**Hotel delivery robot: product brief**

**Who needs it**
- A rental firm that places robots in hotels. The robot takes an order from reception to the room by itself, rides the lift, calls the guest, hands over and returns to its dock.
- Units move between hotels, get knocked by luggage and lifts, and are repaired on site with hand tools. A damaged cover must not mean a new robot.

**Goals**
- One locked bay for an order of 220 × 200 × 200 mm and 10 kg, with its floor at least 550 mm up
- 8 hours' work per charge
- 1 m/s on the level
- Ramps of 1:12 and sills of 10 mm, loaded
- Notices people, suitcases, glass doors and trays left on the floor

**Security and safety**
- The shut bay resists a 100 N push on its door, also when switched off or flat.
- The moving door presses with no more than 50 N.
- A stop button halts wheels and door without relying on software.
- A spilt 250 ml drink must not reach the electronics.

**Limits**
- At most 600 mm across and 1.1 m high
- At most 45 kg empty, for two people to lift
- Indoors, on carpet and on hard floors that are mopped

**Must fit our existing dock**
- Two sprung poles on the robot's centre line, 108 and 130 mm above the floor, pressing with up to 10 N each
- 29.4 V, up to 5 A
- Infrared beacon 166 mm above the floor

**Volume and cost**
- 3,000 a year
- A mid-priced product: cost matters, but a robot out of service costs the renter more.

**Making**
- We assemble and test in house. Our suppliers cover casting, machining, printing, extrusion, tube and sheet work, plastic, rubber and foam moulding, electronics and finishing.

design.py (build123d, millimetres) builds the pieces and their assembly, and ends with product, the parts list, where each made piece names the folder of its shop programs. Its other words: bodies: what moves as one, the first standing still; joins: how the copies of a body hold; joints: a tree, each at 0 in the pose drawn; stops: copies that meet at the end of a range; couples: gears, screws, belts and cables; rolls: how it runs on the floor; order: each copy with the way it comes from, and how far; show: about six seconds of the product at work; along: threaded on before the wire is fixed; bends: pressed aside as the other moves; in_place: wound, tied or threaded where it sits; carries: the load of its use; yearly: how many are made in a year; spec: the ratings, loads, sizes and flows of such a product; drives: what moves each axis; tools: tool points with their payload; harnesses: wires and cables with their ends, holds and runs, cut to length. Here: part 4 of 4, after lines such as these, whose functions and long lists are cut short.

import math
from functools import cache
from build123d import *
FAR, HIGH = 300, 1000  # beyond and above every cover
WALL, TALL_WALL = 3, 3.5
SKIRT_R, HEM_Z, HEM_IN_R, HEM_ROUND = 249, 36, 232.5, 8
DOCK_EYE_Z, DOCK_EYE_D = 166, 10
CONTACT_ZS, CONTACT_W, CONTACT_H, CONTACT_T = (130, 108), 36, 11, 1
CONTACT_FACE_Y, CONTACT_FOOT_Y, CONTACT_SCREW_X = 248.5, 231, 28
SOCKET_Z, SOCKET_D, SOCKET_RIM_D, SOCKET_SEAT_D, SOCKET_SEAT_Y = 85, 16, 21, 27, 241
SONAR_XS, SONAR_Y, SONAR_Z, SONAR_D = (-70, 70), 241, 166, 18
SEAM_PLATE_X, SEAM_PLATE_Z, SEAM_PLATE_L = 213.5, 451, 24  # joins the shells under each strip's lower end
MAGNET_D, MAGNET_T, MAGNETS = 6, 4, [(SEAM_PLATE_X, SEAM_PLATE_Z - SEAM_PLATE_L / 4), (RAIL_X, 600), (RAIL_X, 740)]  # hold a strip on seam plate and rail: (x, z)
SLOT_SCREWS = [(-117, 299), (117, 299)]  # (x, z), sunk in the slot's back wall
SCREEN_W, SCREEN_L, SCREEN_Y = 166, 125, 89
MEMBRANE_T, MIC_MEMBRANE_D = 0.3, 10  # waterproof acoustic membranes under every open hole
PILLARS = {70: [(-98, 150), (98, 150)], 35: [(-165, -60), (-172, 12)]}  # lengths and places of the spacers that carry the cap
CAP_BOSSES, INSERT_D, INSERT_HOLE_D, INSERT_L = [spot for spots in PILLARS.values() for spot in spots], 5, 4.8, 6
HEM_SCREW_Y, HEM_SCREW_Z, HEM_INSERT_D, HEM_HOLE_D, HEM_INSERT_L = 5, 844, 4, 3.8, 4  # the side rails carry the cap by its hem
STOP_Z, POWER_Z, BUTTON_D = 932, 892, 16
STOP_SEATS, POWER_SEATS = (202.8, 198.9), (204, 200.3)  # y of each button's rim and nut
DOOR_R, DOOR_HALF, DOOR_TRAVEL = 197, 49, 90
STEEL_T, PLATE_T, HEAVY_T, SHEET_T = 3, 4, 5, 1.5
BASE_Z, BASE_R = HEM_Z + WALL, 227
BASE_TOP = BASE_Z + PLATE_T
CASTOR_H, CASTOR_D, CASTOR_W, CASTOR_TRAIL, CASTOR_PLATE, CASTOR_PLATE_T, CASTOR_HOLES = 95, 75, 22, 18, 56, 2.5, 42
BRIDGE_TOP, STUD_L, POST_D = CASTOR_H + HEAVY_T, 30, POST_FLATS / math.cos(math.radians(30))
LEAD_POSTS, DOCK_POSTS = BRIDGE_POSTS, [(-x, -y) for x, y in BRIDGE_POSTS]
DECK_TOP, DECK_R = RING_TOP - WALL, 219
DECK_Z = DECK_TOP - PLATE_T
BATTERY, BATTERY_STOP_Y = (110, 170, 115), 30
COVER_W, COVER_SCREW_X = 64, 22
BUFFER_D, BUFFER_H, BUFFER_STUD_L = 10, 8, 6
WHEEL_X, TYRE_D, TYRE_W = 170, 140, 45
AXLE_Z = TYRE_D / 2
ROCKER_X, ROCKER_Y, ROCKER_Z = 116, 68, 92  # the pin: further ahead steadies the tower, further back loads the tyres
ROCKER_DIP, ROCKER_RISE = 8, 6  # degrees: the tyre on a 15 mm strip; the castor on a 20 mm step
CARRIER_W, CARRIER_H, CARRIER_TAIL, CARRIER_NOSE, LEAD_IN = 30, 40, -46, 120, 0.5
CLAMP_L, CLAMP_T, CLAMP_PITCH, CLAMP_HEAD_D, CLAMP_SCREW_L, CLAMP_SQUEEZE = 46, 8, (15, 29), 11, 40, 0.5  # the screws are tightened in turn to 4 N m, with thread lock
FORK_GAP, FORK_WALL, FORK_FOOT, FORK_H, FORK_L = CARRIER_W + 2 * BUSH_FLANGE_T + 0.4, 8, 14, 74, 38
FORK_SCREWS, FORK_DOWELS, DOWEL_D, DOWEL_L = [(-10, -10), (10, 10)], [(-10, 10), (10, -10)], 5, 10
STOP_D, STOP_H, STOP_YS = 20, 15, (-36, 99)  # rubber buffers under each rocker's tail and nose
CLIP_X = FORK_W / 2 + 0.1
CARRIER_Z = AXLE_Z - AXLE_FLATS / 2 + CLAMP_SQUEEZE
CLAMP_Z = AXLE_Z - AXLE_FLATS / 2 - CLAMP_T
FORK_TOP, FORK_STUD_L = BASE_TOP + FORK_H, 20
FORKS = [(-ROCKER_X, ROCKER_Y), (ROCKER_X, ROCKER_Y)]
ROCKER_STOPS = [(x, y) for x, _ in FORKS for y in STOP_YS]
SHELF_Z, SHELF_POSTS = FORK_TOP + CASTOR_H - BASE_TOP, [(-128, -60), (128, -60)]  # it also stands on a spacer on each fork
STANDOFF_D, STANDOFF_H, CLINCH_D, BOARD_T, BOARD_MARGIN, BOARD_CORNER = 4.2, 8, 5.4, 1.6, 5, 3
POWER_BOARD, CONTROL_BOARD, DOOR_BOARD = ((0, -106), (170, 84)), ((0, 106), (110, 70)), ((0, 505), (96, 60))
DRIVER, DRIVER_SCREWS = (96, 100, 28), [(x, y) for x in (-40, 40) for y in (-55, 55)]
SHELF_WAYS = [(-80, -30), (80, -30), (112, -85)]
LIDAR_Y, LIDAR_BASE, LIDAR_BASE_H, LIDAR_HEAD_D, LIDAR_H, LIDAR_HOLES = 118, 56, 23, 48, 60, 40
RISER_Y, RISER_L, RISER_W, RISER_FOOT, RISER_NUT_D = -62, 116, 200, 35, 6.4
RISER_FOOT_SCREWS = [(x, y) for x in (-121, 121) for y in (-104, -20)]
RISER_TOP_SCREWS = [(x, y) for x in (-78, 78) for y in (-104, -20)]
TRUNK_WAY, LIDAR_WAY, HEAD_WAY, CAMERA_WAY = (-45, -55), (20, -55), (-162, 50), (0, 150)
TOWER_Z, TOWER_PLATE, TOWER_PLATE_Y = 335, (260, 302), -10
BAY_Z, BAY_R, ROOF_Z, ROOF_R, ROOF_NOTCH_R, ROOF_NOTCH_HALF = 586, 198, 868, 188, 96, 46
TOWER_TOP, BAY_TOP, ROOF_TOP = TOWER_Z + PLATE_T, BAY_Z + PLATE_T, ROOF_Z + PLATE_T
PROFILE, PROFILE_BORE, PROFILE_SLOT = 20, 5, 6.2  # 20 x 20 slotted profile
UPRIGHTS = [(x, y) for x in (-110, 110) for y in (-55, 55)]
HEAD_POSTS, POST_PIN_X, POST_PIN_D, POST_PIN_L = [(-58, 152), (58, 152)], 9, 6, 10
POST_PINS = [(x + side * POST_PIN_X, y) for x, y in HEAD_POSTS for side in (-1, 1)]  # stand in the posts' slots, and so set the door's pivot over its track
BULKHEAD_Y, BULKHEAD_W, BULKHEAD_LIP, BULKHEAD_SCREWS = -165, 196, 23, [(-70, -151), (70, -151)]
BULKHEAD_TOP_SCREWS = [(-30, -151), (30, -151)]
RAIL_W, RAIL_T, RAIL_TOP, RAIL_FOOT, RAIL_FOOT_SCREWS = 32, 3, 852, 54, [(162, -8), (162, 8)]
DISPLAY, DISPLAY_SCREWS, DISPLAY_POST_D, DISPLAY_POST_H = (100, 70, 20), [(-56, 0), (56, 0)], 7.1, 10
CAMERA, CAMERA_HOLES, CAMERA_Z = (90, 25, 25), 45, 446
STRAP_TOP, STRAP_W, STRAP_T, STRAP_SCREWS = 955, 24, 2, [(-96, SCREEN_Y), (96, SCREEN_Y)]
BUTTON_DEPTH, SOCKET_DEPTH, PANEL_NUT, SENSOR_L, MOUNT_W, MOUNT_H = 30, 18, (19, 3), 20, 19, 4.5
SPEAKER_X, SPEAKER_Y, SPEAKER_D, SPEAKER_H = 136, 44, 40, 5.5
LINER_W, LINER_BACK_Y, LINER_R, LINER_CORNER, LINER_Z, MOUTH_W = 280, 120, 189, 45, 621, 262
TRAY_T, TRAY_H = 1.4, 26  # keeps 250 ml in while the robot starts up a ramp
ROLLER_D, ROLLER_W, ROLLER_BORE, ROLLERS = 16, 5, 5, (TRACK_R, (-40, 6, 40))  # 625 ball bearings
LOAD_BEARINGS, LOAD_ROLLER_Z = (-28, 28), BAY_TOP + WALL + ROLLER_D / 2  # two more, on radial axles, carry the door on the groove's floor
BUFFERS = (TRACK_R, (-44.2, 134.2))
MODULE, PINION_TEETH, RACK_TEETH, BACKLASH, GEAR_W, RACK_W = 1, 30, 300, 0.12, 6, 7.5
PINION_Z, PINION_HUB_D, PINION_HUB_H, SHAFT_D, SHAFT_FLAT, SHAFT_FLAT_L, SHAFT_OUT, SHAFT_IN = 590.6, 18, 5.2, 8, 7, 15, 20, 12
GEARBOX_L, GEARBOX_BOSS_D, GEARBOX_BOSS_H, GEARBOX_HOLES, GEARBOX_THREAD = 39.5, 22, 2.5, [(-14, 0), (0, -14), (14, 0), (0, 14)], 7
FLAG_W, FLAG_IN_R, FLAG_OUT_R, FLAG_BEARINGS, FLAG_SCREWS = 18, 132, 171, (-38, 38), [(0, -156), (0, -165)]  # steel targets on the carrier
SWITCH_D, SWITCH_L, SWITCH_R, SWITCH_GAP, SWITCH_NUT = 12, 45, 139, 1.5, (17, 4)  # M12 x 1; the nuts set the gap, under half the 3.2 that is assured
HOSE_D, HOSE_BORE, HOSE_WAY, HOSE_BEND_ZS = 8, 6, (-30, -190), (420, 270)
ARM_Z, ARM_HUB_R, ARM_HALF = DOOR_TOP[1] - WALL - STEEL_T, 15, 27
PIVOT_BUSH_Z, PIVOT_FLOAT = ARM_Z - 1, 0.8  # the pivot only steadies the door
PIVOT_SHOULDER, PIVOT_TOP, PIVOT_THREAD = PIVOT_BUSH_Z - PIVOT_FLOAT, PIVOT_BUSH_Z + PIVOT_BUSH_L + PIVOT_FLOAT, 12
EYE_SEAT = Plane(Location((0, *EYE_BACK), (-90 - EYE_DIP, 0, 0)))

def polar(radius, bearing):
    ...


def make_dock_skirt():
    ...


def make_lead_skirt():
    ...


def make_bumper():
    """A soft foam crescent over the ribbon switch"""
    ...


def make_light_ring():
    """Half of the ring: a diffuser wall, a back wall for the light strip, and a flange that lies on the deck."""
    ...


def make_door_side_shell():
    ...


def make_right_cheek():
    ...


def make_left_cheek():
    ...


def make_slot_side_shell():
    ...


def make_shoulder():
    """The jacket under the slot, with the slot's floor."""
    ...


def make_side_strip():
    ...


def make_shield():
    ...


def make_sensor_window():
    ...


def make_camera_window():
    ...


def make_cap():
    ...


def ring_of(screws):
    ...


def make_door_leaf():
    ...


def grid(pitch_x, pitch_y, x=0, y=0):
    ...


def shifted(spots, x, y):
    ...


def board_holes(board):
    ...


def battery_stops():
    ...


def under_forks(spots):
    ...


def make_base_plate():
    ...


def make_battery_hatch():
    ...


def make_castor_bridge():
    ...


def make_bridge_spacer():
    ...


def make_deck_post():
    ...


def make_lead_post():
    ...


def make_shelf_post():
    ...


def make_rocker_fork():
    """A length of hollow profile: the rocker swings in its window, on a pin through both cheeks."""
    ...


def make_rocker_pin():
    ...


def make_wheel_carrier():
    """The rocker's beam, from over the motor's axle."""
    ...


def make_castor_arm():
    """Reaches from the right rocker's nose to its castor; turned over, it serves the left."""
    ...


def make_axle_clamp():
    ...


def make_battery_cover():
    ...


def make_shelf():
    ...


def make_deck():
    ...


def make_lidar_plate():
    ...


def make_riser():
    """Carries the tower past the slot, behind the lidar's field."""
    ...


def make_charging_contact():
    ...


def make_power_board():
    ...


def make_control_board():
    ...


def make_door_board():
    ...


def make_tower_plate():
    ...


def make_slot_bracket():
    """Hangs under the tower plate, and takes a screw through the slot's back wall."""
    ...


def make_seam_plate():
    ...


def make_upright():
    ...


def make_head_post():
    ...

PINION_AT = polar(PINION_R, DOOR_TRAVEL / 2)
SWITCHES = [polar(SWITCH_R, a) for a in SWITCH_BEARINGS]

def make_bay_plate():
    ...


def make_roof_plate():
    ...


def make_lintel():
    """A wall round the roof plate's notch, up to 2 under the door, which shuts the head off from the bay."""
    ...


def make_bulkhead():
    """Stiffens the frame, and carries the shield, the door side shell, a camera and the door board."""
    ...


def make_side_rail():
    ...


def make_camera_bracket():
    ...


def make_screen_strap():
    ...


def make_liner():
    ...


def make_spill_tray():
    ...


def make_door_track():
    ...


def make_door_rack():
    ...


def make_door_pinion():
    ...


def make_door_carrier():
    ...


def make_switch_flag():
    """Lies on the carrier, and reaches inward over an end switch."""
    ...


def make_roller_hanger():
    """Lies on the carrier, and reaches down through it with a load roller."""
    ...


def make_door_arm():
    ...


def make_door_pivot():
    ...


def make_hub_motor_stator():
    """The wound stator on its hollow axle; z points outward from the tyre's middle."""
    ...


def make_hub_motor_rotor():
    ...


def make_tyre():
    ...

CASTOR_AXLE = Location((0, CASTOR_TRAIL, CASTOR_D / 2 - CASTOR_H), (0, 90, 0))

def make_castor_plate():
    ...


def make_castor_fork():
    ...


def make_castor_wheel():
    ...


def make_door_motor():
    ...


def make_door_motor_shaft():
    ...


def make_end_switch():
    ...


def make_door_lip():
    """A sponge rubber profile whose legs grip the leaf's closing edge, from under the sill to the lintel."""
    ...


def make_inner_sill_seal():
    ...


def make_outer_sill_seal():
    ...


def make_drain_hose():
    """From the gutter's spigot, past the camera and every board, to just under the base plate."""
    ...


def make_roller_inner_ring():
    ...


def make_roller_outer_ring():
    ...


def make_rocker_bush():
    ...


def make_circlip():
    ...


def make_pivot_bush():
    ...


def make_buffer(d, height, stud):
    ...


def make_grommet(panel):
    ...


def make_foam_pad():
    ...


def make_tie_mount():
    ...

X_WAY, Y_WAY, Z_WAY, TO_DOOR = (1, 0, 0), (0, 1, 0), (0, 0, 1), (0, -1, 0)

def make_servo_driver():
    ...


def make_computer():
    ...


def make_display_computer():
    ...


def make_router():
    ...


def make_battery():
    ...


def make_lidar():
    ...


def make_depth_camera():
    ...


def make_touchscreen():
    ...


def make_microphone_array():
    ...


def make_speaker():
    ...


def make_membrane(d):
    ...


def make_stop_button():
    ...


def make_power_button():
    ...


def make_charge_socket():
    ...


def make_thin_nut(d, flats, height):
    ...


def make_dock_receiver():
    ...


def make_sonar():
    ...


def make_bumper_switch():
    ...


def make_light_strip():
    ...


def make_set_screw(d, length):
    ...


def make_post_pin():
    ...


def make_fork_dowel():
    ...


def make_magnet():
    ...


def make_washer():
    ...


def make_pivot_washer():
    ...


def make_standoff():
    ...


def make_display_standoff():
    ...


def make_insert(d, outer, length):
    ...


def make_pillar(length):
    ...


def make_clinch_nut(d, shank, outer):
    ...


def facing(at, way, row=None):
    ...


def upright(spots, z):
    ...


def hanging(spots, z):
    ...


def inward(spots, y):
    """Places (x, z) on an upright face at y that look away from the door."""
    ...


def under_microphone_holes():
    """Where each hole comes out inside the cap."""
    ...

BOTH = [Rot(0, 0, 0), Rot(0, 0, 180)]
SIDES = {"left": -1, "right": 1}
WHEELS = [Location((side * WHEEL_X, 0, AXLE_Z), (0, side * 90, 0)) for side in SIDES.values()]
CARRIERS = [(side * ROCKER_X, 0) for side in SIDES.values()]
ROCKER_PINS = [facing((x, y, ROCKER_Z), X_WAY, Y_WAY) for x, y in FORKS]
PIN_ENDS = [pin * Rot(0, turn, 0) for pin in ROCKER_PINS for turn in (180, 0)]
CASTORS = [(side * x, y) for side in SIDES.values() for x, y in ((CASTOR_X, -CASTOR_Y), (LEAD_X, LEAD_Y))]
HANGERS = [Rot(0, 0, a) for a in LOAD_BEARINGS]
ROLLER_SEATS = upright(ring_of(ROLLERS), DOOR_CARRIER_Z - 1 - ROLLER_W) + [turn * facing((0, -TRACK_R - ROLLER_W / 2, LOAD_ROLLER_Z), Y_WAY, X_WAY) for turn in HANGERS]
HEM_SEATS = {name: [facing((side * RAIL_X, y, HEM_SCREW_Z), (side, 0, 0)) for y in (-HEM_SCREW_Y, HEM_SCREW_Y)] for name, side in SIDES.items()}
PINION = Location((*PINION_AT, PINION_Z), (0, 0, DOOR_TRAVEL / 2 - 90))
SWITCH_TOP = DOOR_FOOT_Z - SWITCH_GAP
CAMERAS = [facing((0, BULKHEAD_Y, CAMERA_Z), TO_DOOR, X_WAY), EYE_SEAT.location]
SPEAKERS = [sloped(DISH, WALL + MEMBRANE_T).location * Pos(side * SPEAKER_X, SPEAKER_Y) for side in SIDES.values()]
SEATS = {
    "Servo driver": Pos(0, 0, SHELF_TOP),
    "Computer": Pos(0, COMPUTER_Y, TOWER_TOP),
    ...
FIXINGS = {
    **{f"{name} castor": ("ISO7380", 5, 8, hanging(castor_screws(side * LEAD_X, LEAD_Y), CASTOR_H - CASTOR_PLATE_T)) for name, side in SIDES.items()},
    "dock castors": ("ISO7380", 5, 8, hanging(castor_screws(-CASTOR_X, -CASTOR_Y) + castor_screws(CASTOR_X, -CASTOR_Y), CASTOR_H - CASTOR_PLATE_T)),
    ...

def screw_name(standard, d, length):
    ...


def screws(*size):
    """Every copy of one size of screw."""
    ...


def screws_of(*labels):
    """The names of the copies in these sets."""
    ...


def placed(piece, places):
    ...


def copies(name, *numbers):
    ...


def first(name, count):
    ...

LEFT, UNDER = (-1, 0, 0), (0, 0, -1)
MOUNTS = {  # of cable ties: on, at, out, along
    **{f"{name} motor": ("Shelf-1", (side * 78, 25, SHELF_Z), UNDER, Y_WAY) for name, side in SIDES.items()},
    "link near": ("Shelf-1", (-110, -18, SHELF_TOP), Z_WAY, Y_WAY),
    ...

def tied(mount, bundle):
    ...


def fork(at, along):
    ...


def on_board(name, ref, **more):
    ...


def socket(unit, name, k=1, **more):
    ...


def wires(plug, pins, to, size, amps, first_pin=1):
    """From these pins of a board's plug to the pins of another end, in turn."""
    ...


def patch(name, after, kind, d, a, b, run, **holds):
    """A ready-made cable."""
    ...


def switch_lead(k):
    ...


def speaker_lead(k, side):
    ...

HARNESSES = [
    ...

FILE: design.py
    {"name": "Door shut", "after": "@bay plate", "ends": {"shut": on_board("Door", "J3"), "switch": switch_lead(1)}, "holds": {"tie": tied("shut", 3)},
     "runs": [{"via": ["shut", 90, "tie", 100, [-68, -100, 545], "switch"], "cover": "sleeve"}], "wires": wires("shut", (1, 2, 3), "switch", "AWG24", 0.1)},
    {"name": "Door open", "after": "@bay plate", "ends": {"open": on_board("Door", "J4"), "switch": switch_lead(2)}, "holds": {"near": tied("open near", 3), "far": tied("open far", 3)},
     "runs": [{"via": ["open", 94, "near", 110, "far", 122, [82, 58, 558], [96, 82, 538], "switch"], "cover": "sleeve"}], "wires": wires("open", (1, 2, 3), "switch", "AWG24", 0.1)},
    {"name": "Speakers", "after": "Speaker-2", "ends": {"amplifier": socket("Display computer", "speakers"), **{name: speaker_lead(k, side) for k, (name, side) in enumerate(SIDES.items(), 1)}},
     "holds": {f"{name} tape": {"by": "tape", "on": "Screen strap-1", **fork((side * 78, SCREEN_Y - 6, STRAP_TOP - STRAP_T - 1.6), X_WAY)} for name, side in SIDES.items()},
     "runs": [["amplifier", 148, [10, 142, 948], [-30, 110, 949], [-48, 80, 949], "left tape", 72, "left"], ["amplifier", 120, [40, 142, 948], [35, 105, 949], [48, 80, 949], "right tape", 72, "right"]],
     "wires": [[f"{name.upper()}{sign}", f"amplifier.{2 * k + n}", f"{name}.{n}", f"AWG26 {colour}", 0.5] for k, name in enumerate(SIDES) for n, sign, colour in ((1, "+", "red"), (2, "-", "black"))]},
    {"name": "Microphones", "after": "Speaker-2", "ends": {"a": socket("Display computer", "microphones"), "b": socket("Microphone array", "data")},
     "runs": [{"via": ["a", 85, [-36, 15, 918], [-28, -8, 910], "b"], "cover": "twisted"}],
     "wires": [[net, f"a.{n}", f"b.{n}", f"AWG28 {colour}", 0.2] for n, (net, colour) in enumerate((("+5V", "red"), ("D-", "white"), ("D+", "green"), ("GND", "black")), 1)]},
    patch("Screen", "Speaker-2", "USB cable", 3.5, socket("Display computer", "screen"), socket("Touchscreen", "data"), [95, [5, 0, 928]]),
    patch("Lidar", "Computer-1", "Cat6 slim", 3.8, socket("Lidar", "data"), socket("Computer", "lidar"), [270, [18, -25, 260], [*LIDAR_WAY, 300], [*LIDAR_WAY, TOWER_TOP]]),
    patch("Door camera", "Computer-1", "USB cable", 3.5, socket("Depth camera", "back"), socket("Computer", "door camera"), [148, [-6, -108, 395], "tie", 75], tie=tied("door camera", 3.5)),
    patch("Lead camera", "@roof", "USB cable", 3.5, socket("Depth camera", "under", 2), socket("Computer", "lead camera"), [125, "tie", 365, [*CAMERA_WAY, BAY_Z], [0, 186, 400]], tie=tied("camera", 3.5)),
    patch("Router", "@bay plate", "Cat6 slim", 3.8, socket("Computer", "router"), socket("Router", "computer"), [150, [75, -35, 400], "tie", 150, [65, -25, 550]],
          tie={"tie": "Upright-3", **fork((UPRIGHTS[2][0] - PROFILE / 2 - 2, UPRIGHTS[2][1] + 6, 475), Z_WAY)}),
    patch("Display", "Short pillar-2", "Cat6 slim", 3.8, socket("Router", "display", after="@cap"), socket("Display computer", "router"),
          [40, "plate", 148, [-145, 82, 562], [*HEAD_WAY, BAY_Z], "low", 79, "middle", 81, "high", 112, [-178, 38, 860], "wall", 144, [-168, 45, 924]],
          wall=tied("network cap", 3.8), plate=tied("router", 3.8), **{name: tied(f"network {name}", 3.8) for name in ("low", "middle", "high")}),
]


if __name__ == "__main__":
    assembly = Compound(children=[
        make_base_plate(),  # Base plate-1
        *placed(make_bridge_spacer(), upright(DOCK_POSTS, BASE_TOP) + upright(FORKS, FORK_TOP)),  # Bridge spacer
        *placed(make_set_screw(6, STUD_L), upright(DOCK_POSTS, (CASTOR_H + BRIDGE_TOP + STUD_L) / 2)),  # Post stud
        BOTH[1] * make_castor_bridge(),  # Castor bridge-1
        *placed(make_castor_plate(), upright(CASTORS, CASTOR_H)),  # Castor plate
        *placed(make_castor_fork(), upright(CASTORS, CASTOR_H)),  # Castor fork
        *placed(make_castor_wheel(), [place * CASTOR_AXLE for place in upright(CASTORS, CASTOR_H)]),  # Castor wheel
        *placed(make_deck_post(), upright(DOCK_POSTS, BRIDGE_TOP)),  # Deck post
        *placed(make_lead_post(), upright(LEAD_POSTS, BASE_TOP)),  # Lead post
        *placed(make_shelf_post(), upright(SHELF_POSTS, BASE_TOP)),  # Shelf post
        *placed(make_rocker_fork(), upright(FORKS, BASE_TOP)),  # Rocker fork
        *placed(make_fork_dowel(), upright(under_forks(FORK_DOWELS), BASE_Z)),  # Fork dowel
        *placed(make_set_screw(6, FORK_STUD_L), upright(FORKS, FORK_TOP - FORK_WALL + FORK_STUD_L)),  # Fork stud
        *placed(make_rocker_pin(), ROCKER_PINS),  # Rocker pin
        *placed(make_circlip(), [place * Pos(0, 0, CLIP_X) for place in PIN_ENDS]),  # Circlip
        *placed(make_wheel_carrier(), upright(CARRIERS, CARRIER_Z)),  # Wheel carrier

        *placed(make_rocker_bush(), [place * Pos(0, 0, CARRIER_W / 2) for place in PIN_ENDS]),  # Rocker bush
        *placed(make_castor_arm(), hanging([(0, 0)], BRIDGE_TOP) + upright([(0, 0)], CASTOR_H)),  # Castor arm
        *placed(make_axle_clamp(), upright(CARRIERS, CLAMP_Z)),  # Axle clamp
        *placed(make_hub_motor_stator(), WHEELS),  # Hub motor stator
        *placed(make_hub_motor_rotor(), WHEELS),  # Hub motor rotor
        *placed(make_tyre(), WHEELS),  # Tyre
        *placed(make_buffer(STOP_D, STOP_H, 6), upright(ROCKER_STOPS, BASE_TOP)),  # Rocker stop
        *placed(make_buffer(BUFFER_D, BUFFER_H, 4), upright(battery_stops(), BASE_TOP) + upright(ring_of(BUFFERS), BAY_TOP + WALL)),  # Rubber buffer
        Pos(0, 0, BASE_Z) * make_battery(),  # Battery-1
        make_battery_hatch(),  # Battery hatch-1
        *placed(make_foam_pad(), [*(Location((x, 0, BASE_Z + BATTERY[2]), (0, 0, 90)) for x in (-COVER_SCREW_X, COVER_SCREW_X)), Pos(0, SCREEN_Y, STRAP_TOP)]),  # Foam pad
        make_battery_cover(),  # Battery cover-1
        make_shelf(),  # Shelf-1
        *placed(make_grommet(SHEET_T), upright(SHELF_WAYS, SHELF_Z)),  # Shelf grommet
        *placed(make_clinch_nut(4, CLINCH_D, 7.9), hanging(DRIVER_SCREWS, SHELF_Z) + upright(BULKHEAD_SCREWS, TOWER_TOP + SHEET_T) + hanging(BULKHEAD_TOP_SCREWS, BAY_Z - SHEET_T)),  # Clinch nut
        *placed(make_standoff(), upright(board_holes(POWER_BOARD) + board_holes(CONTROL_BOARD), SHELF_Z) + inward(board_holes(DOOR_BOARD), BULKHEAD_Y)),  # Standoff
        SEATS["Servo driver"] * make_servo_driver(),  # Servo driver-1
        Pos(*POWER_BOARD[0], SHELF_Z + STANDOFF_H) * make_power_board(),  # Power board-1
        Pos(*CONTROL_BOARD[0], SHELF_Z + STANDOFF_H) * make_control_board(),  # Control board-1
        make_deck(),  # Deck-1
        Pos(0, LIDAR_Y, DECK_Z - PLATE_T) * make_lidar_plate(),  # Lidar plate-1
        SEATS["Lidar"] * make_lidar(),  # Lidar-1
        make_riser(),  # Riser-1
        *placed(make_clinch_nut(5, RISER_NUT_D, 8.7), upright(RISER_FOOT_SCREWS, DECK_TOP + STEEL_T) + hanging(RISER_TOP_SCREWS, TOWER_Z - STEEL_T)),  # Riser nut
        make_tower_plate(),  # Tower plate-1
        *placed(make_slot_bracket(), [Pos(x, 0) for x, _ in SLOT_SCREWS]),  # Slot bracket
        *placed(make_upright(), upright(UPRIGHTS, TOWER_TOP)),  # Upright
        SEATS["Computer"] * make_computer(),  # Computer-1
        make_bulkhead(),  # Bulkhead-1
        *placed(make_depth_camera(), CAMERAS),  # Depth camera
        inward([DOOR_BOARD[0]], BULKHEAD_Y + STANDOFF_H)[0] * make_door_board(),  # Door board-1
        make_bay_plate(),  # Bay plate-1
        *placed(make_grommet(PLATE_T), upright([TRUNK_WAY], DECK_Z) + upright([TRUNK_WAY, LIDAR_WAY], TOWER_Z) + upright([HEAD_WAY, CAMERA_WAY], BAY_Z)),  # Plate grommet
        SEATS["Router"] * make_router(),  # Router-1
        *placed(make_side_rail(), BOTH),  # Side rail
        Pos(*PINION_AT, BAY_Z) * make_door_motor(),  # Door motor-1
        PINION * Pos(0, 0, BAY_Z - PINION_Z) * make_door_motor_shaft(),  # Door motor shaft-1
        PINION * make_door_pinion(),  # Door pinion-1
        PINION * facing((SHAFT_FLAT - SHAFT_D / 2 + 6, 0, PINION_HUB_H / 2), X_WAY) * make_set_screw(3, 6),  # Set screw-1
        make_door_track(),  # Door track-1
        make_drain_hose(),  # Drain hose-1
        *placed(make_end_switch(), upright(SWITCHES, SWITCH_TOP)),  # End switch
        *placed(make_thin_nut(SWITCH_D, *SWITCH_NUT), upright(SWITCHES, BAY_Z) + hanging(SWITCHES, BAY_TOP)),  # Switch nut
        *placed(make_head_post(), upright(HEAD_POSTS, BAY_TOP)),  # Head post
        *placed(make_post_pin(), upright(POST_PINS, BAY_Z) + hanging(POST_PINS, ROOF_TOP)),  # Post pin
        make_liner(),  # Liner-1
        make_inner_sill_seal(),  # Inner sill seal-1
        make_spill_tray(),  # Spill tray-1
        make_roof_plate(),  # Roof plate-1
        make_lintel(),  # Lintel-1
        Pos(0, 0, ROOF_TOP) * make_door_pivot(),  # Door pivot-1
        Pos(0, 0, PIVOT_TOP) * make_pivot_washer(),  # Pivot washer-1
        make_camera_bracket(),  # Camera bracket-1
        SEATS["Display computer"] * make_display_computer(),  # Display computer-1
        make_door_carrier(),  # Door carrier-1
        make_door_rack(),  # Door rack-1
        *placed(make_roller_hanger(), HANGERS),  # Roller hanger
        *placed(make_switch_flag(), [Rot(0, 0, a) for a in FLAG_BEARINGS]),  # Switch flag
        *placed(make_washer(), [seat * Pos(0, 0, ROLLER_W) for seat in ROLLER_SEATS]),  # Roller washer
        *placed(make_roller_inner_ring(), ROLLER_SEATS),  # Roller inner ring
        *placed(make_roller_outer_ring(), ROLLER_SEATS),  # Roller outer ring
        make_door_leaf(),  # Door leaf-1
        make_door_lip(),  # Door lip-1
        make_door_arm(),  # Door arm-1
        Pos(0, 0, PIVOT_BUSH_Z) * make_pivot_bush(),  # Pivot bush-1
        make_dock_skirt(),  # Dock skirt-1
        *placed(make_charging_contact(), [facing((0, -CONTACT_FOOT_Y, z), TO_DOOR, X_WAY) for z in CONTACT_ZS]),  # Charging contact
        facing((0, -SKIRT_R, DOCK_EYE_Z), TO_DOOR) * make_dock_receiver(),  # Dock receiver-1
        facing((0, -SOCKET_SEAT_Y, SOCKET_Z), TO_DOOR) * make_charge_socket(),  # Charge socket-1
        make_lead_skirt(),  # Lead skirt-1
        *placed(make_sonar(), inward([(x, SONAR_Z) for x in SONAR_XS], SONAR_Y)),  # Sonar
        make_bumper_switch(),  # Bumper switch-1
        make_bumper(),  # Bumper-1
        *placed(make_light_ring(), BOTH),  # Light ring
        *placed(make_light_strip(), BOTH),  # LED strip
        make_shoulder(),  # Shoulder-1
        make_cap(),  # Cap-1
        *placed(make_insert(4, INSERT_D, INSERT_L), [place for length, spots in PILLARS.items() for place in hanging(spots, ROOF_TOP + length)]),  # Insert
        *placed(make_insert(3, HEM_INSERT_D, HEM_INSERT_L), [place * Pos(0, 0, -RAIL_T) for places in HEM_SEATS.values() for place in places]),  # Hem insert
        *placed(make_pillar(max(PILLARS)), upright(PILLARS[max(PILLARS)], ROOF_TOP)),  # Long pillar
        *placed(make_pillar(min(PILLARS)), upright(PILLARS[min(PILLARS)], ROOF_TOP)),  # Short pillar
        make_camera_window(),  # Camera window-1
        SEATS["Touchscreen"] * make_touchscreen(),  # Touchscreen-1
        make_screen_strap(),  # Screen strap-1
        *placed(make_display_standoff(), hanging(shifted(DISPLAY_SCREWS, 0, SCREEN_Y), STRAP_TOP)),  # Display standoff
        SEATS["Microphone array"] * make_microphone_array(),  # Microphone array-1
        *placed(make_speaker(), SPEAKERS),  # Speaker
        *placed(make_membrane(SPEAKER_D), SPEAKERS),  # Speaker membrane
        *placed(make_membrane(MIC_MEMBRANE_D), under_microphone_holes()),  # Microphone membrane
        facing((0, STOP_SEATS[0], STOP_Z), Y_WAY) * make_stop_button(),  # Stop button-1
        facing((0, POWER_SEATS[0], POWER_Z), Y_WAY) * make_power_button(),  # Power button-1
        *placed(make_thin_nut(BUTTON_D, *PANEL_NUT), [facing((0, WALL - SOCKET_SEAT_Y, SOCKET_Z), TO_DOOR, X_WAY), *inward([(0, STOP_Z)], STOP_SEATS[1]), *inward([(0, POWER_Z)], POWER_SEATS[1])]),  # Panel nut
        make_shield(),  # Shield-1
        make_outer_sill_seal(),  # Outer sill seal-1
        make_sensor_window(),  # Sensor window-1
        make_door_side_shell(),  # Door side shell-1
        make_left_cheek(),  # Left cheek-1
        make_right_cheek(),  # Right cheek-1
        make_slot_side_shell(),  # Slot side shell-1
        *placed(make_seam_plate(), [turn * facing((SEAM_PLATE_X, 0, SEAM_PLATE_Z), X_WAY, Y_WAY) for turn in BOTH]),  # Seam plate
        *placed(make_side_strip(), BOTH),  # Side strip
        *placed(make_magnet(), [turn * facing((x, 0, z), X_WAY) for turn in BOTH for x, z in MAGNETS]),  # Magnet
        *placed(make_tie_mount(), [facing(at, out, along) for _, at, out, along in MOUNTS.values()]),  # Tie mount
        *screws("ISO7380", 3, 6),  # Button screw M3x6
        *screws("ISO7380", 3, 8),  # Button screw M3x8
        *screws("ISO7380", 4, 6),  # Button screw M4x6
        *screws("ISO7380", 4, 8),  # Button screw M4x8
        *screws("ISO7380", 4, 10),  # Button screw M4x10
        *screws("ISO7380", 5, 8),  # Button screw M5x8
        *screws("ISO7380", 5, 10),  # Button screw M5x10
        *screws("ISO7380", 5, 12),  # Button screw M5x12
        *screws("ISO7380", 5, 16),  # Button screw M5x16
        *screws("ISO7380", 6, 16),  # Button screw M6x16
        *screws("ISO4762", 6, CLAMP_SCREW_L),  # Cap screw M6x40
        *screws("ISO10642", 3, 8),  # Countersunk screw M3x8
        *screws("TAPPING", 3.5, 9.5),  # Tapping screw 3.5x9.5
    ])


# ---------------------------------------------------------------- the product


def made(material, finish, *names, **more):
    return {name: {"folder": name.lower().replace(" ", "_"), "material": material, "finish": finish, **more} for name in names}


def unit(what, material, finish, grams, **more):
    return {"bought": what, "material": material, "finish": finish, "grams": grams, **more}


def thread(d, pitch, spots, start, end, male=False):
    return [{"male": male, "d": d, "pitch": pitch, "from": [x, y, start], "to": [x, y, end]} for x, y in spots]


ABOVE, BELOW = (0, 0, 1), (0, 0, -1)


def put(names, way=ABOVE, travel=30):
    return {"put": [names] if isinstance(names, str) else names, "from": list(way), "travel": travel}


def fasten(label, reach=2):
    _, _, length, places = FIXINGS[label]
    return put(screws_of(label), places[0].z_axis.direction, length + reach)


def stick(copy):
    """The steps that stick on this copy's tie mounts."""
    return [put(f"Tie mount-{k}", out, 6) for k, (on, _, out, _) in enumerate(MOUNTS.values(), 1) if on == copy]


def group(name, start, *steps):
    return {"group": name, "steps": [{"put": [start]}, *steps]}


def castor(k):
    return [f"Castor {part}-{k}" for part in ("plate", "fork", "wheel")]


def hinge(name, on, at, axis, **more):
    return {"name": name, "type": "hinge", "on": on, "moves": name, "at": list(at), "axis": list(axis), **more}


HUB_MOTOR = "hub servo motor 5.5 inch, 24 V 150 W, 5 N m, 1024-line encoder, with solid tyre 140 x 45"
CASTOR = "swivel castor, top plate 56 x 56, 75 x 22 polyurethane, 40 kg"
DOOR_MOTOR = "planetary gear motor 36 mm, 24 V, 110 rpm, 1.5 N m, 51:1, with encoder and spring-applied power-off brake 0.08 N m, 2 W"
WHITE, DARK, BLACK = "#ecebe7 paint", "#1e232b plastic", "black plastic"
PANEL_THREAD = thread(16, 1, [(0, 0)], -0.5, -12, male=True)

product = {
    "name": "Hotel delivery robot",
    "yearly": 3000,
    "pieces": {
        **made("ABS", WHITE, "Door side shell", "Slot side shell", "Left cheek", "Right cheek", "Shoulder", "Shield", "Cap"),
        **made("PC-ABS", WHITE, "Dock skirt", "Lead skirt"),
        **made("PC", "#ffffff plastic", "Light ring"),
        **made("PC", DARK, "Door leaf"),
        **made("acrylic", BLACK, "Side strip", "Sensor window", "Camera window"),
        **made("ABS", "light grey plastic", "Liner", "Lintel"),
        **made("foam", "black rubber", "Bumper"),
        **made("PP", "grey plastic", "Spill tray"),
        **made("acetal (POM)", "white plastic", "Door track", "Door rack"),
        **made("mild steel S235", "black paint", "Base plate", "Castor bridge", "Castor arm", "Riser"),
        **made("structural steel S355", "zinc steel", "Axle clamp"),
        **made("mild steel S235", "zinc steel", "Door arm"),
        **made("galvanised steel DX51D", "zinc steel", "Battery cover", "Shelf", "Bulkhead", "Side rail", "Camera bracket", "Screen strap", "Slot bracket", "Seam plate", "Roller hanger", "Switch flag"),
        **made("aluminium 6061-T6", "aluminium", "Battery hatch", "Deck", "Lidar plate", "Tower plate", "Bay plate", "Bridge spacer", "Deck post", "Lead post", "Shelf post", "Wheel carrier", "Door carrier"),
        **made("aluminium 6061-T6", "light grey paint", "Roof plate"),
        **made("aluminium 6063-T6", "aluminium", "Upright", "Head post", "Rocker fork"),
        **made("steel C45", "chrome", "Rocker pin"),
        **made("stainless steel 303", "stainless steel", "Door pivot"),
        **made("brass C360", "brass", "Door pinion"),
        **made("brass C260", "nickel", "Charging contact"),
        **made("FR4", "green plastic", "Power board", "Control board", "Door board"),
        "Hub motor stator": unit(HUB_MOTOR, "steel", "steel", 1450),
        "Hub motor rotor": unit(HUB_MOTOR, "aluminium", "black paint", 1050),
        "Tyre": unit(HUB_MOTOR, "rubber", "black rubber", 300),
        "Castor plate": unit(CASTOR, "zinc steel", "zinc steel", 95),
        "Castor fork": unit(CASTOR, "zinc steel", "zinc steel", 130),
        "Castor wheel": unit(CASTOR, "polyurethane", "dark grey plastic", 100),
        "Door motor": unit(DOOR_MOTOR, "steel", "zinc steel", 480, threads=thread(3, 0.5, GEARBOX_HOLES, 0, -GEARBOX_THREAD)),
        "Door motor shaft": unit(DOOR_MOTOR, "steel", "steel", 12),
        "Battery": unit("lithium-ion battery pack 25.2 V 25 Ah with protection board and thermistor", "ABS", "#2858a8 plastic", 3700),
        "Servo driver": unit("dual hub servo driver 24 V, 2 x 15 A, CAN, with quick-stop input; shorts the windings without power", "aluminium", "black paint", 430),
        "Computer": unit("fanless computer 12 V 15 W with CAN and inertial unit", "aluminium", "dark grey paint", 950),
        "Router": unit("4G and Wi-Fi router 12 V 3 W with three aerials", "steel", "black paint", 280),
        "Display computer": unit("display computer 12 V 4 W with audio amplifier", "aluminium", "dark grey paint", 170),
        "Lidar": unit("2D lidar 270 degrees 25 m, 12 V 3 W, Ethernet", "PC", "#1c3c78 plastic", 150, threads=thread(3, 0.5, grid(LIDAR_HOLES, LIDAR_HOLES), 0, 6)),
        "Depth camera": unit("depth camera 90 x 25 x 25, USB, 5 V 1.5 W", "aluminium", "dark grey paint", 75, threads=thread(3, 0.5, [(-CAMERA_HOLES / 2, 0), (CAMERA_HOLES / 2, 0)], 0, 6)),
        "Touchscreen": unit("8 inch touchscreen 1024 x 768 with adhesive gasket, USB-C, 5 V 3 W", "glass", "#143c82 plastic", 260),
        "Microphone array": unit("seven-microphone array with adhesive gasket, USB", "FR4", BLACK, 25),
        "Speaker": unit("flat voice loudspeaker 40 mm, 8 ohm 2 W, with adhesive rim and lead", "steel", "zinc steel", 12),
        "Speaker membrane": unit("self-adhesive waterproof acoustic membrane 40 mm, IP67", "polyester", BLACK, 0.3),
        "Microphone membrane": unit("self-adhesive waterproof acoustic membrane 10 mm, IP67", "polyester", BLACK, 0.03),
        "End switch": unit("inductive proximity switch M12 x 1, 45 long, flush, 4 mm range on steel, 24 V, NPN 200 mA, with lead", "brass", "nickel", 25, threads=thread(SWITCH_D, 1, [(0, 0)], -0.5, -35, male=True)),
        "Switch nut": unit("sensor nut M12 x 1, 17 across flats", "brass", "nickel", 4, threads=thread(SWITCH_D, 1, [(0, 0)], 0, -SWITCH_NUT[1])),
        "Door lip": unit("self-adhesive sponge rubber edge profile for a 3 mm panel, 10 mm soft nose, 350 long", "foam rubber EPDM", "black rubber", 9),
        "Inner sill seal": unit("self-adhesive pile weatherstrip with fin, 7 x 4.5, 260 long", "felt", "black felt", 2),
        "Outer sill seal": unit("self-adhesive pile weatherstrip with fin, 7 x 5.5, 315 long", "felt", "black felt", 3),
        "Drain hose": unit("silicone hose 8 x 6, 555 long", "silicone", "grey rubber", 14, tube=HOSE_D, flexible=True),
        "Stop button": unit("latching mushroom stop switch M16, two normally closed contacts, 24 V 3 A", "PA6", "red plastic", 17, threads=PANEL_THREAD),
        "Power button": unit("sealed momentary push button 16 mm, 24 V 2 A", "stainless steel", "stainless steel", 14, threads=PANEL_THREAD),
        "Charge socket": unit("two-pole charging socket 16 mm, 10 A, with dust cap", "zinc alloy", "grey plastic", 14, threads=PANEL_THREAD),
        "Panel nut": unit("panel nut M16 x 1", "brass", "nickel", 3, threads=thread(16, 1, [(0, 0)], 0, -3)),
        "Dock receiver": unit("infrared docking receiver 5 V in a rubber sleeve, with lead", "rubber", "dark grey plastic", 3),
        "Sonar": unit("ultrasonic range sensor 5 V in a rubber sleeve, with lead", "rubber", "dark grey plastic", 9),
        "Bumper switch": unit("self-adhesive ribbon switch 12 x 3, 330 long, with 8.2 kilohm end resistor and lead", "rubber", "black rubber", 18),
        "LED strip": unit("self-adhesive addressable LED strip 5 V 2 W, 10 x 640, with lead", "silicone", "white plastic", 16),
        "Roller inner ring": {"bought": "BEARING 625"},
        "Roller outer ring": {"bought": "BEARING 625"},
        "Roller washer": {"bought": "ISO7089 M5"},
        "Pivot washer": unit("large washer ISO 7093 M5", "steel", "zinc steel", 1.5),
        "Rocker bush": unit("flanged composite bush 12 x 14 x 12, flange 20", "mild steel strip with sintered bronze and PTFE lining", "tin-plated steel", 4.9),
        "Circlip": unit("shaft circlip DIN 471 12 x 1, groove 11.5 x 1.1", "spring steel", "blackened steel", 0.5, flexible=True),
        "Rocker stop": unit("rubber buffer 20 x 15 with M6 stud", "rubber", "black rubber", 11, threads=thread(6, 1, [(0, 0)], 0, -BUFFER_STUD_L, male=True)),
        "Pivot bush": unit("dry-running collar bush for a 10 mm pin in a 12 mm bore", "acetal", "dark grey plastic", 0.6),
        "Rubber buffer": unit("rubber buffer 10 x 8 with M4 stud", "rubber", "black rubber", 2, threads=thread(4, 0.7, [(0, 0)], 0, -BUFFER_STUD_L, male=True)),
        "Foam pad": unit("self-adhesive foam tape 16 x 5, 150 long", "foam", "black rubber", 2),
        "Shelf grommet": unit("rubber grommet for a 30 mm hole, 30 x 24, 1.5 mm panel", "rubber", "black rubber", 3),
        "Plate grommet": unit("rubber grommet for a 30 mm hole, 30 x 24, 4 mm panel", "rubber", "black rubber", 4),
        "Tie mount": unit("self-adhesive cable tie mount 19 x 19", "PA6", "white plastic", 1),
        "Standoff": {"bought": "STANDOFF M3x8"},
        "Display standoff": {"bought": "STANDOFF M4x10"},
        "Riser nut": {"bought": "CLINCH M5"},
        "Insert": {"bought": "INSERT M4x6"},
        "Hem insert": {"bought": "INSERT M3x4"},
        "Magnet": {"bought": "MAGNET 6x4"},
        "Post pin": {"bought": "ISO2338 6x10"},
        "Post stud": {"bought": "ISO4026 M6x30"},
        "Fork stud": {"bought": "ISO4026 M6x20"},
        "Fork dowel": {"bought": "ISO2338 5x10"},
        **{name: unit(f"male-female hexagon pillar M4, {length} long", "steel", "zinc steel", round(0.32 * length), threads=thread(4, 0.7, [(0, 0)], 0, 8) + thread(4, 0.7, [(0, 0)], length, length + INSERT_L, male=True))
           for name, length in zip(("Long pillar", "Short pillar"), PILLARS)},
        "Clinch nut": {"bought": "CLINCH M4"},
        "Set screw": {"bought": "ISO4026 M3x6"},
        **{screw_name(standard, d, length): {"bought": f"{standard} {'M' * (standard != 'TAPPING')}{d}x{length}"} for standard, d, length, _ in FIXINGS.values()},
    },
    "bodies": {
        "frame": ["Base plate-1"],
        **{f"{name} carrier": [f"Wheel carrier-{k}", f"Axle clamp-{k}", f"Hub motor stator-{k}", *copies("Rocker bush", 2 * k - 1, 2 * k), f"Castor arm-{k}", f"Castor plate-{2 * k}",
                               *screws_of(f"{name} clamp", f"{name} arm", f"{name} castor")]
           for k, name in enumerate(SIDES, 1)},
        **{f"{name} wheel": [f"Hub motor rotor-{k}", f"Tyre-{k}"] for k, name in enumerate(SIDES, 1)},
        **{f"castor swivel {k}": [f"Castor fork-{k}"] for k in range(1, 5)},
        **{f"castor wheel {k}": [f"Castor wheel-{k}"] for k in range(1, 5)},
        "door": ["Door leaf-1", "Door lip-1", "Door carrier-1", "Door rack-1", "Door arm-1", "Pivot bush-1", *first("Switch flag", 2), *first("Roller hanger", 2), *first("Roller washer", 5), *first("Roller inner ring", 5),
                 *screws_of("rack", "rollers", "load roller 1", "load roller 2", "hangers", "flags", "leaf foot", "leaf top")],
        **{f"roller {k}": [f"Roller outer ring-{k}"] for k in range(1, 6)},
        "pinion": ["Door pinion-1", "Door motor shaft-1", "Set screw-1"],
    },
    "joins": [
        *[[f"Rocker bush-{k}", f"Wheel carrier-{(k + 1) // 2}", "press"] for k in range(1, 5)],
        *[[f"Circlip-{k}", f"Rocker pin-{(k + 1) // 2}", "snap"] for k in range(1, 5)],
        *[[name, "Base plate-1", "press"] for name in first("Fork dowel", 4)],
        *[[name, "Shelf-1", "press"] for name in first("Standoff", 10) + first("Clinch nut", 4)],
        *[[name, "Bulkhead-1", "press"] for name in copies("Standoff", 11, 12, 13, 14) + copies("Clinch nut", 5, 6, 7, 8)],
        *[[name, "Riser-1", "press"] for name in first("Riser nut", 8)],
        *[[name, "Screen strap-1", "press"] for name in first("Display standoff", 2)],
        *[[f"Post pin-{k}", "Bay plate-1" if k < 5 else "Roof plate-1", "press"] for k in range(1, 9)],
        *[[name, "Lead skirt-1", "press"] for name in first("Sonar", 2)],
        *[[name, "Cap-1", "press"] for name in first("Insert", 4) + first("Hem insert", 4)],  # knurled, and melted in with a hot tip
        ["Dock receiver-1", "Dock skirt-1", "press"],
        ["Pivot bush-1", "Door arm-1", "press"],
        ["Drain hose-1", "Door track-1", "press"],
        ["Spill tray-1", "Liner-1", "rests"],
        # Mounts, foam pads, seals, lip, membranes, ribbon switch, light strips, screen, microphones and speakers stick by their own adhesive film
        *[[f"Tie mount-{k}", on, "glue"] for k, (on, *_) in enumerate(MOUNTS.values(), 1)],
        *[[name, "Battery-1", "glue"] for name in first("Foam pad", 2)],
        ["Foam pad-3", "Screen strap-1", "glue"],
        *[[name, "Lead skirt-1", "glue"] for name in ("Bumper switch-1", "Bumper-1")],
        *[[f"LED strip-{k}", f"Light ring-{k}", "glue"] for k in (1, 2)],
        *[[name, "Cap-1", "glue"] for name in ("Camera window-1", "Touchscreen-1", "Microphone array-1", *first("Speaker membrane", 2), *first("Microphone membrane", 7))],
        *[[f"Speaker-{k}", f"Speaker membrane-{k}", "glue"] for k in (1, 2)],
        ["Sensor window-1", "Shield-1", "glue"],
        ["Door lip-1", "Door leaf-1", "glue"], ["Inner sill seal-1", "Liner-1", "glue"], ["Outer sill seal-1", "Shield-1", "glue"],
        *[[name, "Door side shell-1", "glue"] for name in ("Left cheek-1", "Right cheek-1")],
        # A suction cup lifts a side strip off the seam's screws.
        *[[f"Magnet-{k}", f"Side strip-{(k + 2) // 3}", "glue"] for k in range(1, 7)],
        *[[f"Magnet-{k}", f"{'Seam plate' if k % 3 == 1 else 'Side rail'}-{(k + 2) // 3}", "magnet"] for k in range(1, 7)],
    ],
    "joints": [
        *[hinge(f"{name} suspension", "frame", (side * ROCKER_X, ROCKER_Y, ROCKER_Z), X_WAY, moves=f"{name} carrier", range=[-ROCKER_DIP, ROCKER_RISE]) for name, side in SIDES.items()],
        *[hinge(f"{name} wheel", f"{name} carrier", (side * WHEEL_X, 0, AXLE_Z), X_WAY) for name, side in SIDES.items()],
        *[hinge(f"castor swivel {k}", "frame" if y < 0 else "left carrier" if x < 0 else "right carrier", (x, y, CASTOR_H - 8), Z_WAY) for k, (x, y) in enumerate(CASTORS, 1)],
        *[hinge(f"castor wheel {k}", f"castor swivel {k}", (x, y + CASTOR_TRAIL, CASTOR_D / 2), X_WAY) for k, (x, y) in enumerate(CASTORS, 1)],
        hinge("door", "frame", (0, 0, ARM_Z), Z_WAY, range=[0, DOOR_TRAVEL]),
        *[hinge(f"roller {k}", "door", (seat * Pos(0, 0, ROLLER_W / 2)).position, seat.z_axis.direction) for k, seat in enumerate(ROLLER_SEATS, 1)],
        hinge("pinion", "frame", (*PINION_AT, BAY_Z), Z_WAY),
    ],
    "stops": [
        *[{"joint": f"{name} suspension", "at": ROCKER_RISE, "between": [f"Wheel carrier-{k}", f"Rocker stop-{2 * k - 1}"]} for k, name in enumerate(SIDES, 1)],
        *[{"joint": f"{name} suspension", "at": -ROCKER_DIP, "between": [f"Wheel carrier-{k}", f"Rocker stop-{2 * k}"]} for k, name in enumerate(SIDES, 1)],
    ],
    "couples": [{"follows": "pinion", "drive": "door", "ratio": RACK_TEETH / PINION_TEETH, "between": ["Door pinion-1", "Door rack-1"]}],
    "bends": [[seal, part] for seal in ("Inner sill seal-1", "Outer sill seal-1") for part in ("Door leaf-1", "Door lip-1")],
    "drives": [
        *[{"joint": f"{name} wheel", "by": [f"Hub motor stator-{k}", f"Hub motor rotor-{k}"], "rated": 5, "peak": 9, "speed": 960} for k, name in enumerate(SIDES, 1)],
        # The bridge's current limit sets the door's torque. The brake's spring locks it without current; while it is ajar, the door board keeps the brake released.
        {"joint": "door", "by": ["Door motor-1", "Door motor shaft-1"], "rated": 5.8, "peak": 5.8, "speed": 45, "brake": True},  # the outer rollers meet rubber buffers just past each end
    ],

    "rolls": {"along": [0, -1, 0], "wheels": [*([f"{name} wheel", f"Tyre-{k}"] for k, name in enumerate(SIDES, 1)), *([f"castor wheel {k}", f"Castor wheel-{k}"] for k in range(1, 5))]},
    "tools": [{"on": "Spill tray-1", "at": [0, -20, LINER_Z + WALL + TRAY_T], "payload_kg": 10}],
    "carries": [{"on": [name], "newtons": 100} for name in ("Spill tray-1", "Liner-1")],  # one load: the tray lies flat on the liner's floor and passes it on
    "harnesses": HARNESSES,
    "order": [
        {"put": ["Base plate-1"]},
        put(first("Fork dowel", 4)), put(first("Rocker stop", 4)),
        put(first("Bridge spacer", 3) + first("Lead post", 3) + first("Shelf post", 2)), fasten("posts"), put(first("Post stud", 3)),
        group("dock bridge", "Castor bridge-1", put(castor(1), BELOW), put(castor(3), BELOW), fasten("dock castors", 80)), put("@dock bridge", travel=100),
        put(first("Deck post", 3)),
        *[step for k, (name, side) in enumerate(SIDES.items(), 1) for step in (
            group(f"{name} castor", f"Castor arm-{k}", put(castor(2 * k), BELOW), fasten(f"{name} castor", 80)),
            group(f"{name} drive", f"Wheel carrier-{k}", put(f"Rocker bush-{2 * k - 1}", LEFT), put(f"Rocker bush-{2 * k}", X_WAY),
                  put(f"Rocker fork-{k}", Y_WAY, 80), put(f"Rocker pin-{k}", (-side, 0, 0), 60), put(f"Circlip-{2 * k - 1}", LEFT), put(f"Circlip-{2 * k}", X_WAY),
                  put([f"Hub motor stator-{k}", f"Hub motor rotor-{k}", f"Tyre-{k}"], BELOW, 80), put(f"Axle clamp-{k}", BELOW), fasten(f"{name} clamp"),
                  put(f"@{name} castor", travel=120), fasten(f"{name} arm")),
            put(f"@{name} drive", travel=250))],
        fasten("forks"), put(first("Fork stud", 2)), put(copies("Bridge spacer", 4, 5)),
        put(first("Rubber buffer", 4)), put("Battery cover-1", travel=210), fasten("battery cover"),
        group("shelf", "Shelf-1", put(first("Standoff", 10), BELOW), put(first("Clinch nut", 4), BELOW), put(first("Shelf grommet", 3)), *stick("Shelf-1")),
        put("@shelf", travel=100), fasten("shelf"),
        put("Servo driver-1"), fasten("driver"), put(["Power board-1", "Control board-1"]), fasten("base boards"),
        group("lidar", "Lidar plate-1", put("Lidar-1"), fasten("lidar")),
        group("riser", "Riser-1", put(first("Riser nut", 4)), put(copies("Riser nut", 5, 6, 7, 8), BELOW)),
        group("deck", "Deck-1", put("Plate grommet-1"), *stick("Deck-1"), put("@lidar", BELOW, 70), fasten("lidar plate"), put("@riser"), fasten("riser feet")),
        put("@deck"), fasten("deck"),
        group("bulkhead", "Bulkhead-1", put(copies("Standoff", 11, 12, 13, 14), TO_DOOR), put(copies("Clinch nut", 5, 6)), put(copies("Clinch nut", 7, 8), BELOW),
              put("Depth camera-1", TO_DOOR), fasten("door camera"), put("Door board-1", Y_WAY), fasten("door board")),
        group("tower frame", "Tower plate-1", put(copies("Plate grommet", 2, 3)), *stick("Tower plate-1"), put(first("Slot bracket", 2), BELOW), fasten("slot brackets"),
              put(first("Upright", 4)), fasten("upright feet"), put("@bulkhead"), fasten("bulkhead foot")),
        put("@tower frame"), fasten("tower plate"), put("Computer-1"), fasten("computer"),
        group("pinion", "Door pinion-1", put("Set screw-1", PINION.x_axis.direction, 20)),  # tightened once it is on the shaft's flat
        *[group(f"switch {k}", f"End switch-{k}", put(f"Switch nut-{k}")) for k in (1, 2)],
        group("bay plate", "Bay plate-1", put(first("Post pin", 4)), put(copies("Plate grommet", 4, 5)), put(["Door motor-1", "Door motor shaft-1"], BELOW), fasten("door motor"),
              put("@pinion"), put("Door track-1"), fasten("track"), fasten("track slots"), put(copies("Rubber buffer", 5, 6)),
              put("@switch 1", BELOW), put("@switch 2", BELOW), put(copies("Switch nut", 3, 4)), *stick("Bay plate-1"), put("Router-1", BELOW), fasten("router"),
              put("Side rail-1", X_WAY, 40), put("Side rail-2", (-1, 0, 0), 40), fasten("rails"), put(first("Head post", 2)), fasten("head posts")),
        put("@bay plate", travel=130), fasten("bay plate"), fasten("bulkhead top"),
        put("Liner-1", travel=300), fasten("liner feet"), *stick("Liner-1"), put("Inner sill seal-1", TO_DOOR), put("Spill tray-1", travel=260),
        group("lead camera", "Camera bracket-1", put("Depth camera-2", EYE_SEAT.z_dir), fasten("lead camera")),
        group("roof", "Roof plate-1", put(copies("Post pin", 5, 6, 7, 8), BELOW), put("Door pivot-1"), fasten("pivot foot"), put("Lintel-1"), fasten("lintel"),
              put("@lead camera", BELOW), fasten("camera bracket")),
        put("@roof", travel=80), fasten("roof plate"), fasten("liner tabs"),
        group("door arm", "Door arm-1", put("Pivot bush-1", BELOW)),
        *[group(f"hanger {k}", f"Roller hanger-{k}", put(f"Roller washer-{k + 3}", (*polar(1, a), 0)),
                put([f"Roller inner ring-{k + 3}", f"Roller outer ring-{k + 3}"], (*polar(1, a), 0)), fasten(f"load roller {k}")) for k, a in enumerate(LOAD_BEARINGS, 1)],
        group("door", "Door carrier-1", put("Door rack-1", BELOW), fasten("rack"), put(first("Roller washer", 3), BELOW),
              *[put([f"Roller inner ring-{k}", f"Roller outer ring-{k}"], BELOW) for k in range(1, 4)], fasten("rollers"),
              put("@hanger 1"), put("@hanger 2"), fasten("hangers"), put(first("Switch flag", 2)), fasten("flags"),
              put("Door leaf-1"), fasten("leaf foot"), put("@door arm", BELOW), fasten("leaf top"), put("Door lip-1", (*polar(1, -DOOR_HALF - 90), 0))),
        {"put": ["@door"], "path": [[0, 0, 9], [0, -FAR, 0]]}, put("Pivot washer-1"), fasten("pivot top"),
        {"put": ["Drain hose-1"], "in_place": "threaded"},
        *[step for k, side in ((1, -1), (2, 1)) for step in (
            group(f"light ring {k}", f"Light ring-{k}", put(f"LED strip-{k}", BELOW)), {"put": [f"@light ring {k}"], "path": [[0, 0, 35], [0, side * FAR, 0]]})],
        fasten("light ring"),
        {"put": ["Shoulder-1"], "path": [[0, 0, 37], [0, FAR, 0]]}, fasten("shoulder", 50),
        group("screen strap", "Screen strap-1", put(first("Display standoff", 2)), put("Foam pad-3"), put("Display computer-1", BELOW), fasten("display"), *stick("Display computer-1")),
        group("cap", "Cap-1", put(first("Insert", 4), BELOW, 200), put(first("Hem insert", 2), LEFT), put(copies("Hem insert", 3, 4), X_WAY),
              put("Camera window-1", TO_DOOR), put("Touchscreen-1", BELOW, 240), put("@screen strap", BELOW, 220), fasten("screen strap"),
              put(first("Speaker membrane", 2) + first("Microphone membrane", 7), BELOW, 220),
              put("Microphone array-1", BELOW, 200), put(first("Speaker", 2), BELOW, 220), put(["Stop button-1", "Power button-1"], Y_WAY, 40), put(copies("Panel nut", 2, 3), TO_DOOR),
              *stick("Cap-1"), put(first("Long pillar", 2) + first("Short pillar", 2), BELOW, 200)),
        put("@cap", travel=180), {"put": screws_of("long pillars"), "path": [[0, 0, -130], [0, FAR, 0]]},
        {"put": screws_of("short pillars"), "path": [[0, 0, -60], [-FAR, 60, 0]]}, fasten("left hem"), fasten("right hem"),
        group("shield", "Shield-1", put("Sensor window-1", Y_WAY), put("Outer sill seal-1", Y_WAY)), put("@shield", TO_DOOR, 100), fasten("shield"),
        group("door side", "Door side shell-1", put(["Left cheek-1", "Right cheek-1"]), put("Seam plate-1", LEFT), fasten("right seam plate"), put("Seam plate-2", X_WAY), fasten("left seam plate")),
        put("@door side", TO_DOOR, FAR), fasten("shell"), fasten("left door seam"), fasten("right door seam"),
        {"put": ["Slot side shell-1"], "path": [[0, 70, 0], [0, 0, 15], [0, FAR, 0]]}, fasten("left slot seam"), fasten("right slot seam"), fasten("slot", FAR),
        group("right strip", "Side strip-1", put(first("Magnet", 3), LEFT)), put("@right strip", X_WAY),
        group("left strip", "Side strip-2", put(copies("Magnet", 4, 5, 6), X_WAY)), put("@left strip", LEFT),
        # Battery and skirts go on last, so they come off first: the fuses, plugs and wheel clamps lie behind the skirts.
        group("battery", "Battery-1", put(first("Foam pad", 2))), put("@battery", BELOW, 140), put("Battery hatch-1", BELOW), fasten("hatch"),
        group("dock skirt", "Dock skirt-1", *stick("Dock skirt-1"), put(first("Charging contact", 2), Y_WAY), fasten("contacts"), put("Dock receiver-1", Y_WAY), put("Charge socket-1", TO_DOOR), put("Panel nut-1", Y_WAY)),
        {"put": ["@dock skirt"], "path": [[0, 0, -6], [0, -FAR, 0]]}, fasten("dock skirt"),
        group("lead skirt", "Lead skirt-1", *stick("Lead skirt-1"), put(first("Sonar", 2), TO_DOOR), put("Bumper switch-1", Y_WAY), put("Bumper-1", Y_WAY)),
        {"put": ["@lead skirt"], "path": [[0, 0, -6], [0, FAR, 0]]}, fasten("lead skirt"),
    ],
    "show": [
        {"light": True, "seconds": 0.3},
        {"move": {"roll": 300}, "seconds": 1.2},
        {"move": {"door": DOOR_TRAVEL}, "seconds": 2},
        {"move": {"door": 0}, "seconds": 2},
        {"move": {"roll": 600}, "seconds": 1.2},
    ],
    "spec": {"size": [498, 513, 976], "grams": 34000, "volts": 25.2, "watts": 60, "run_hours": 8},
}
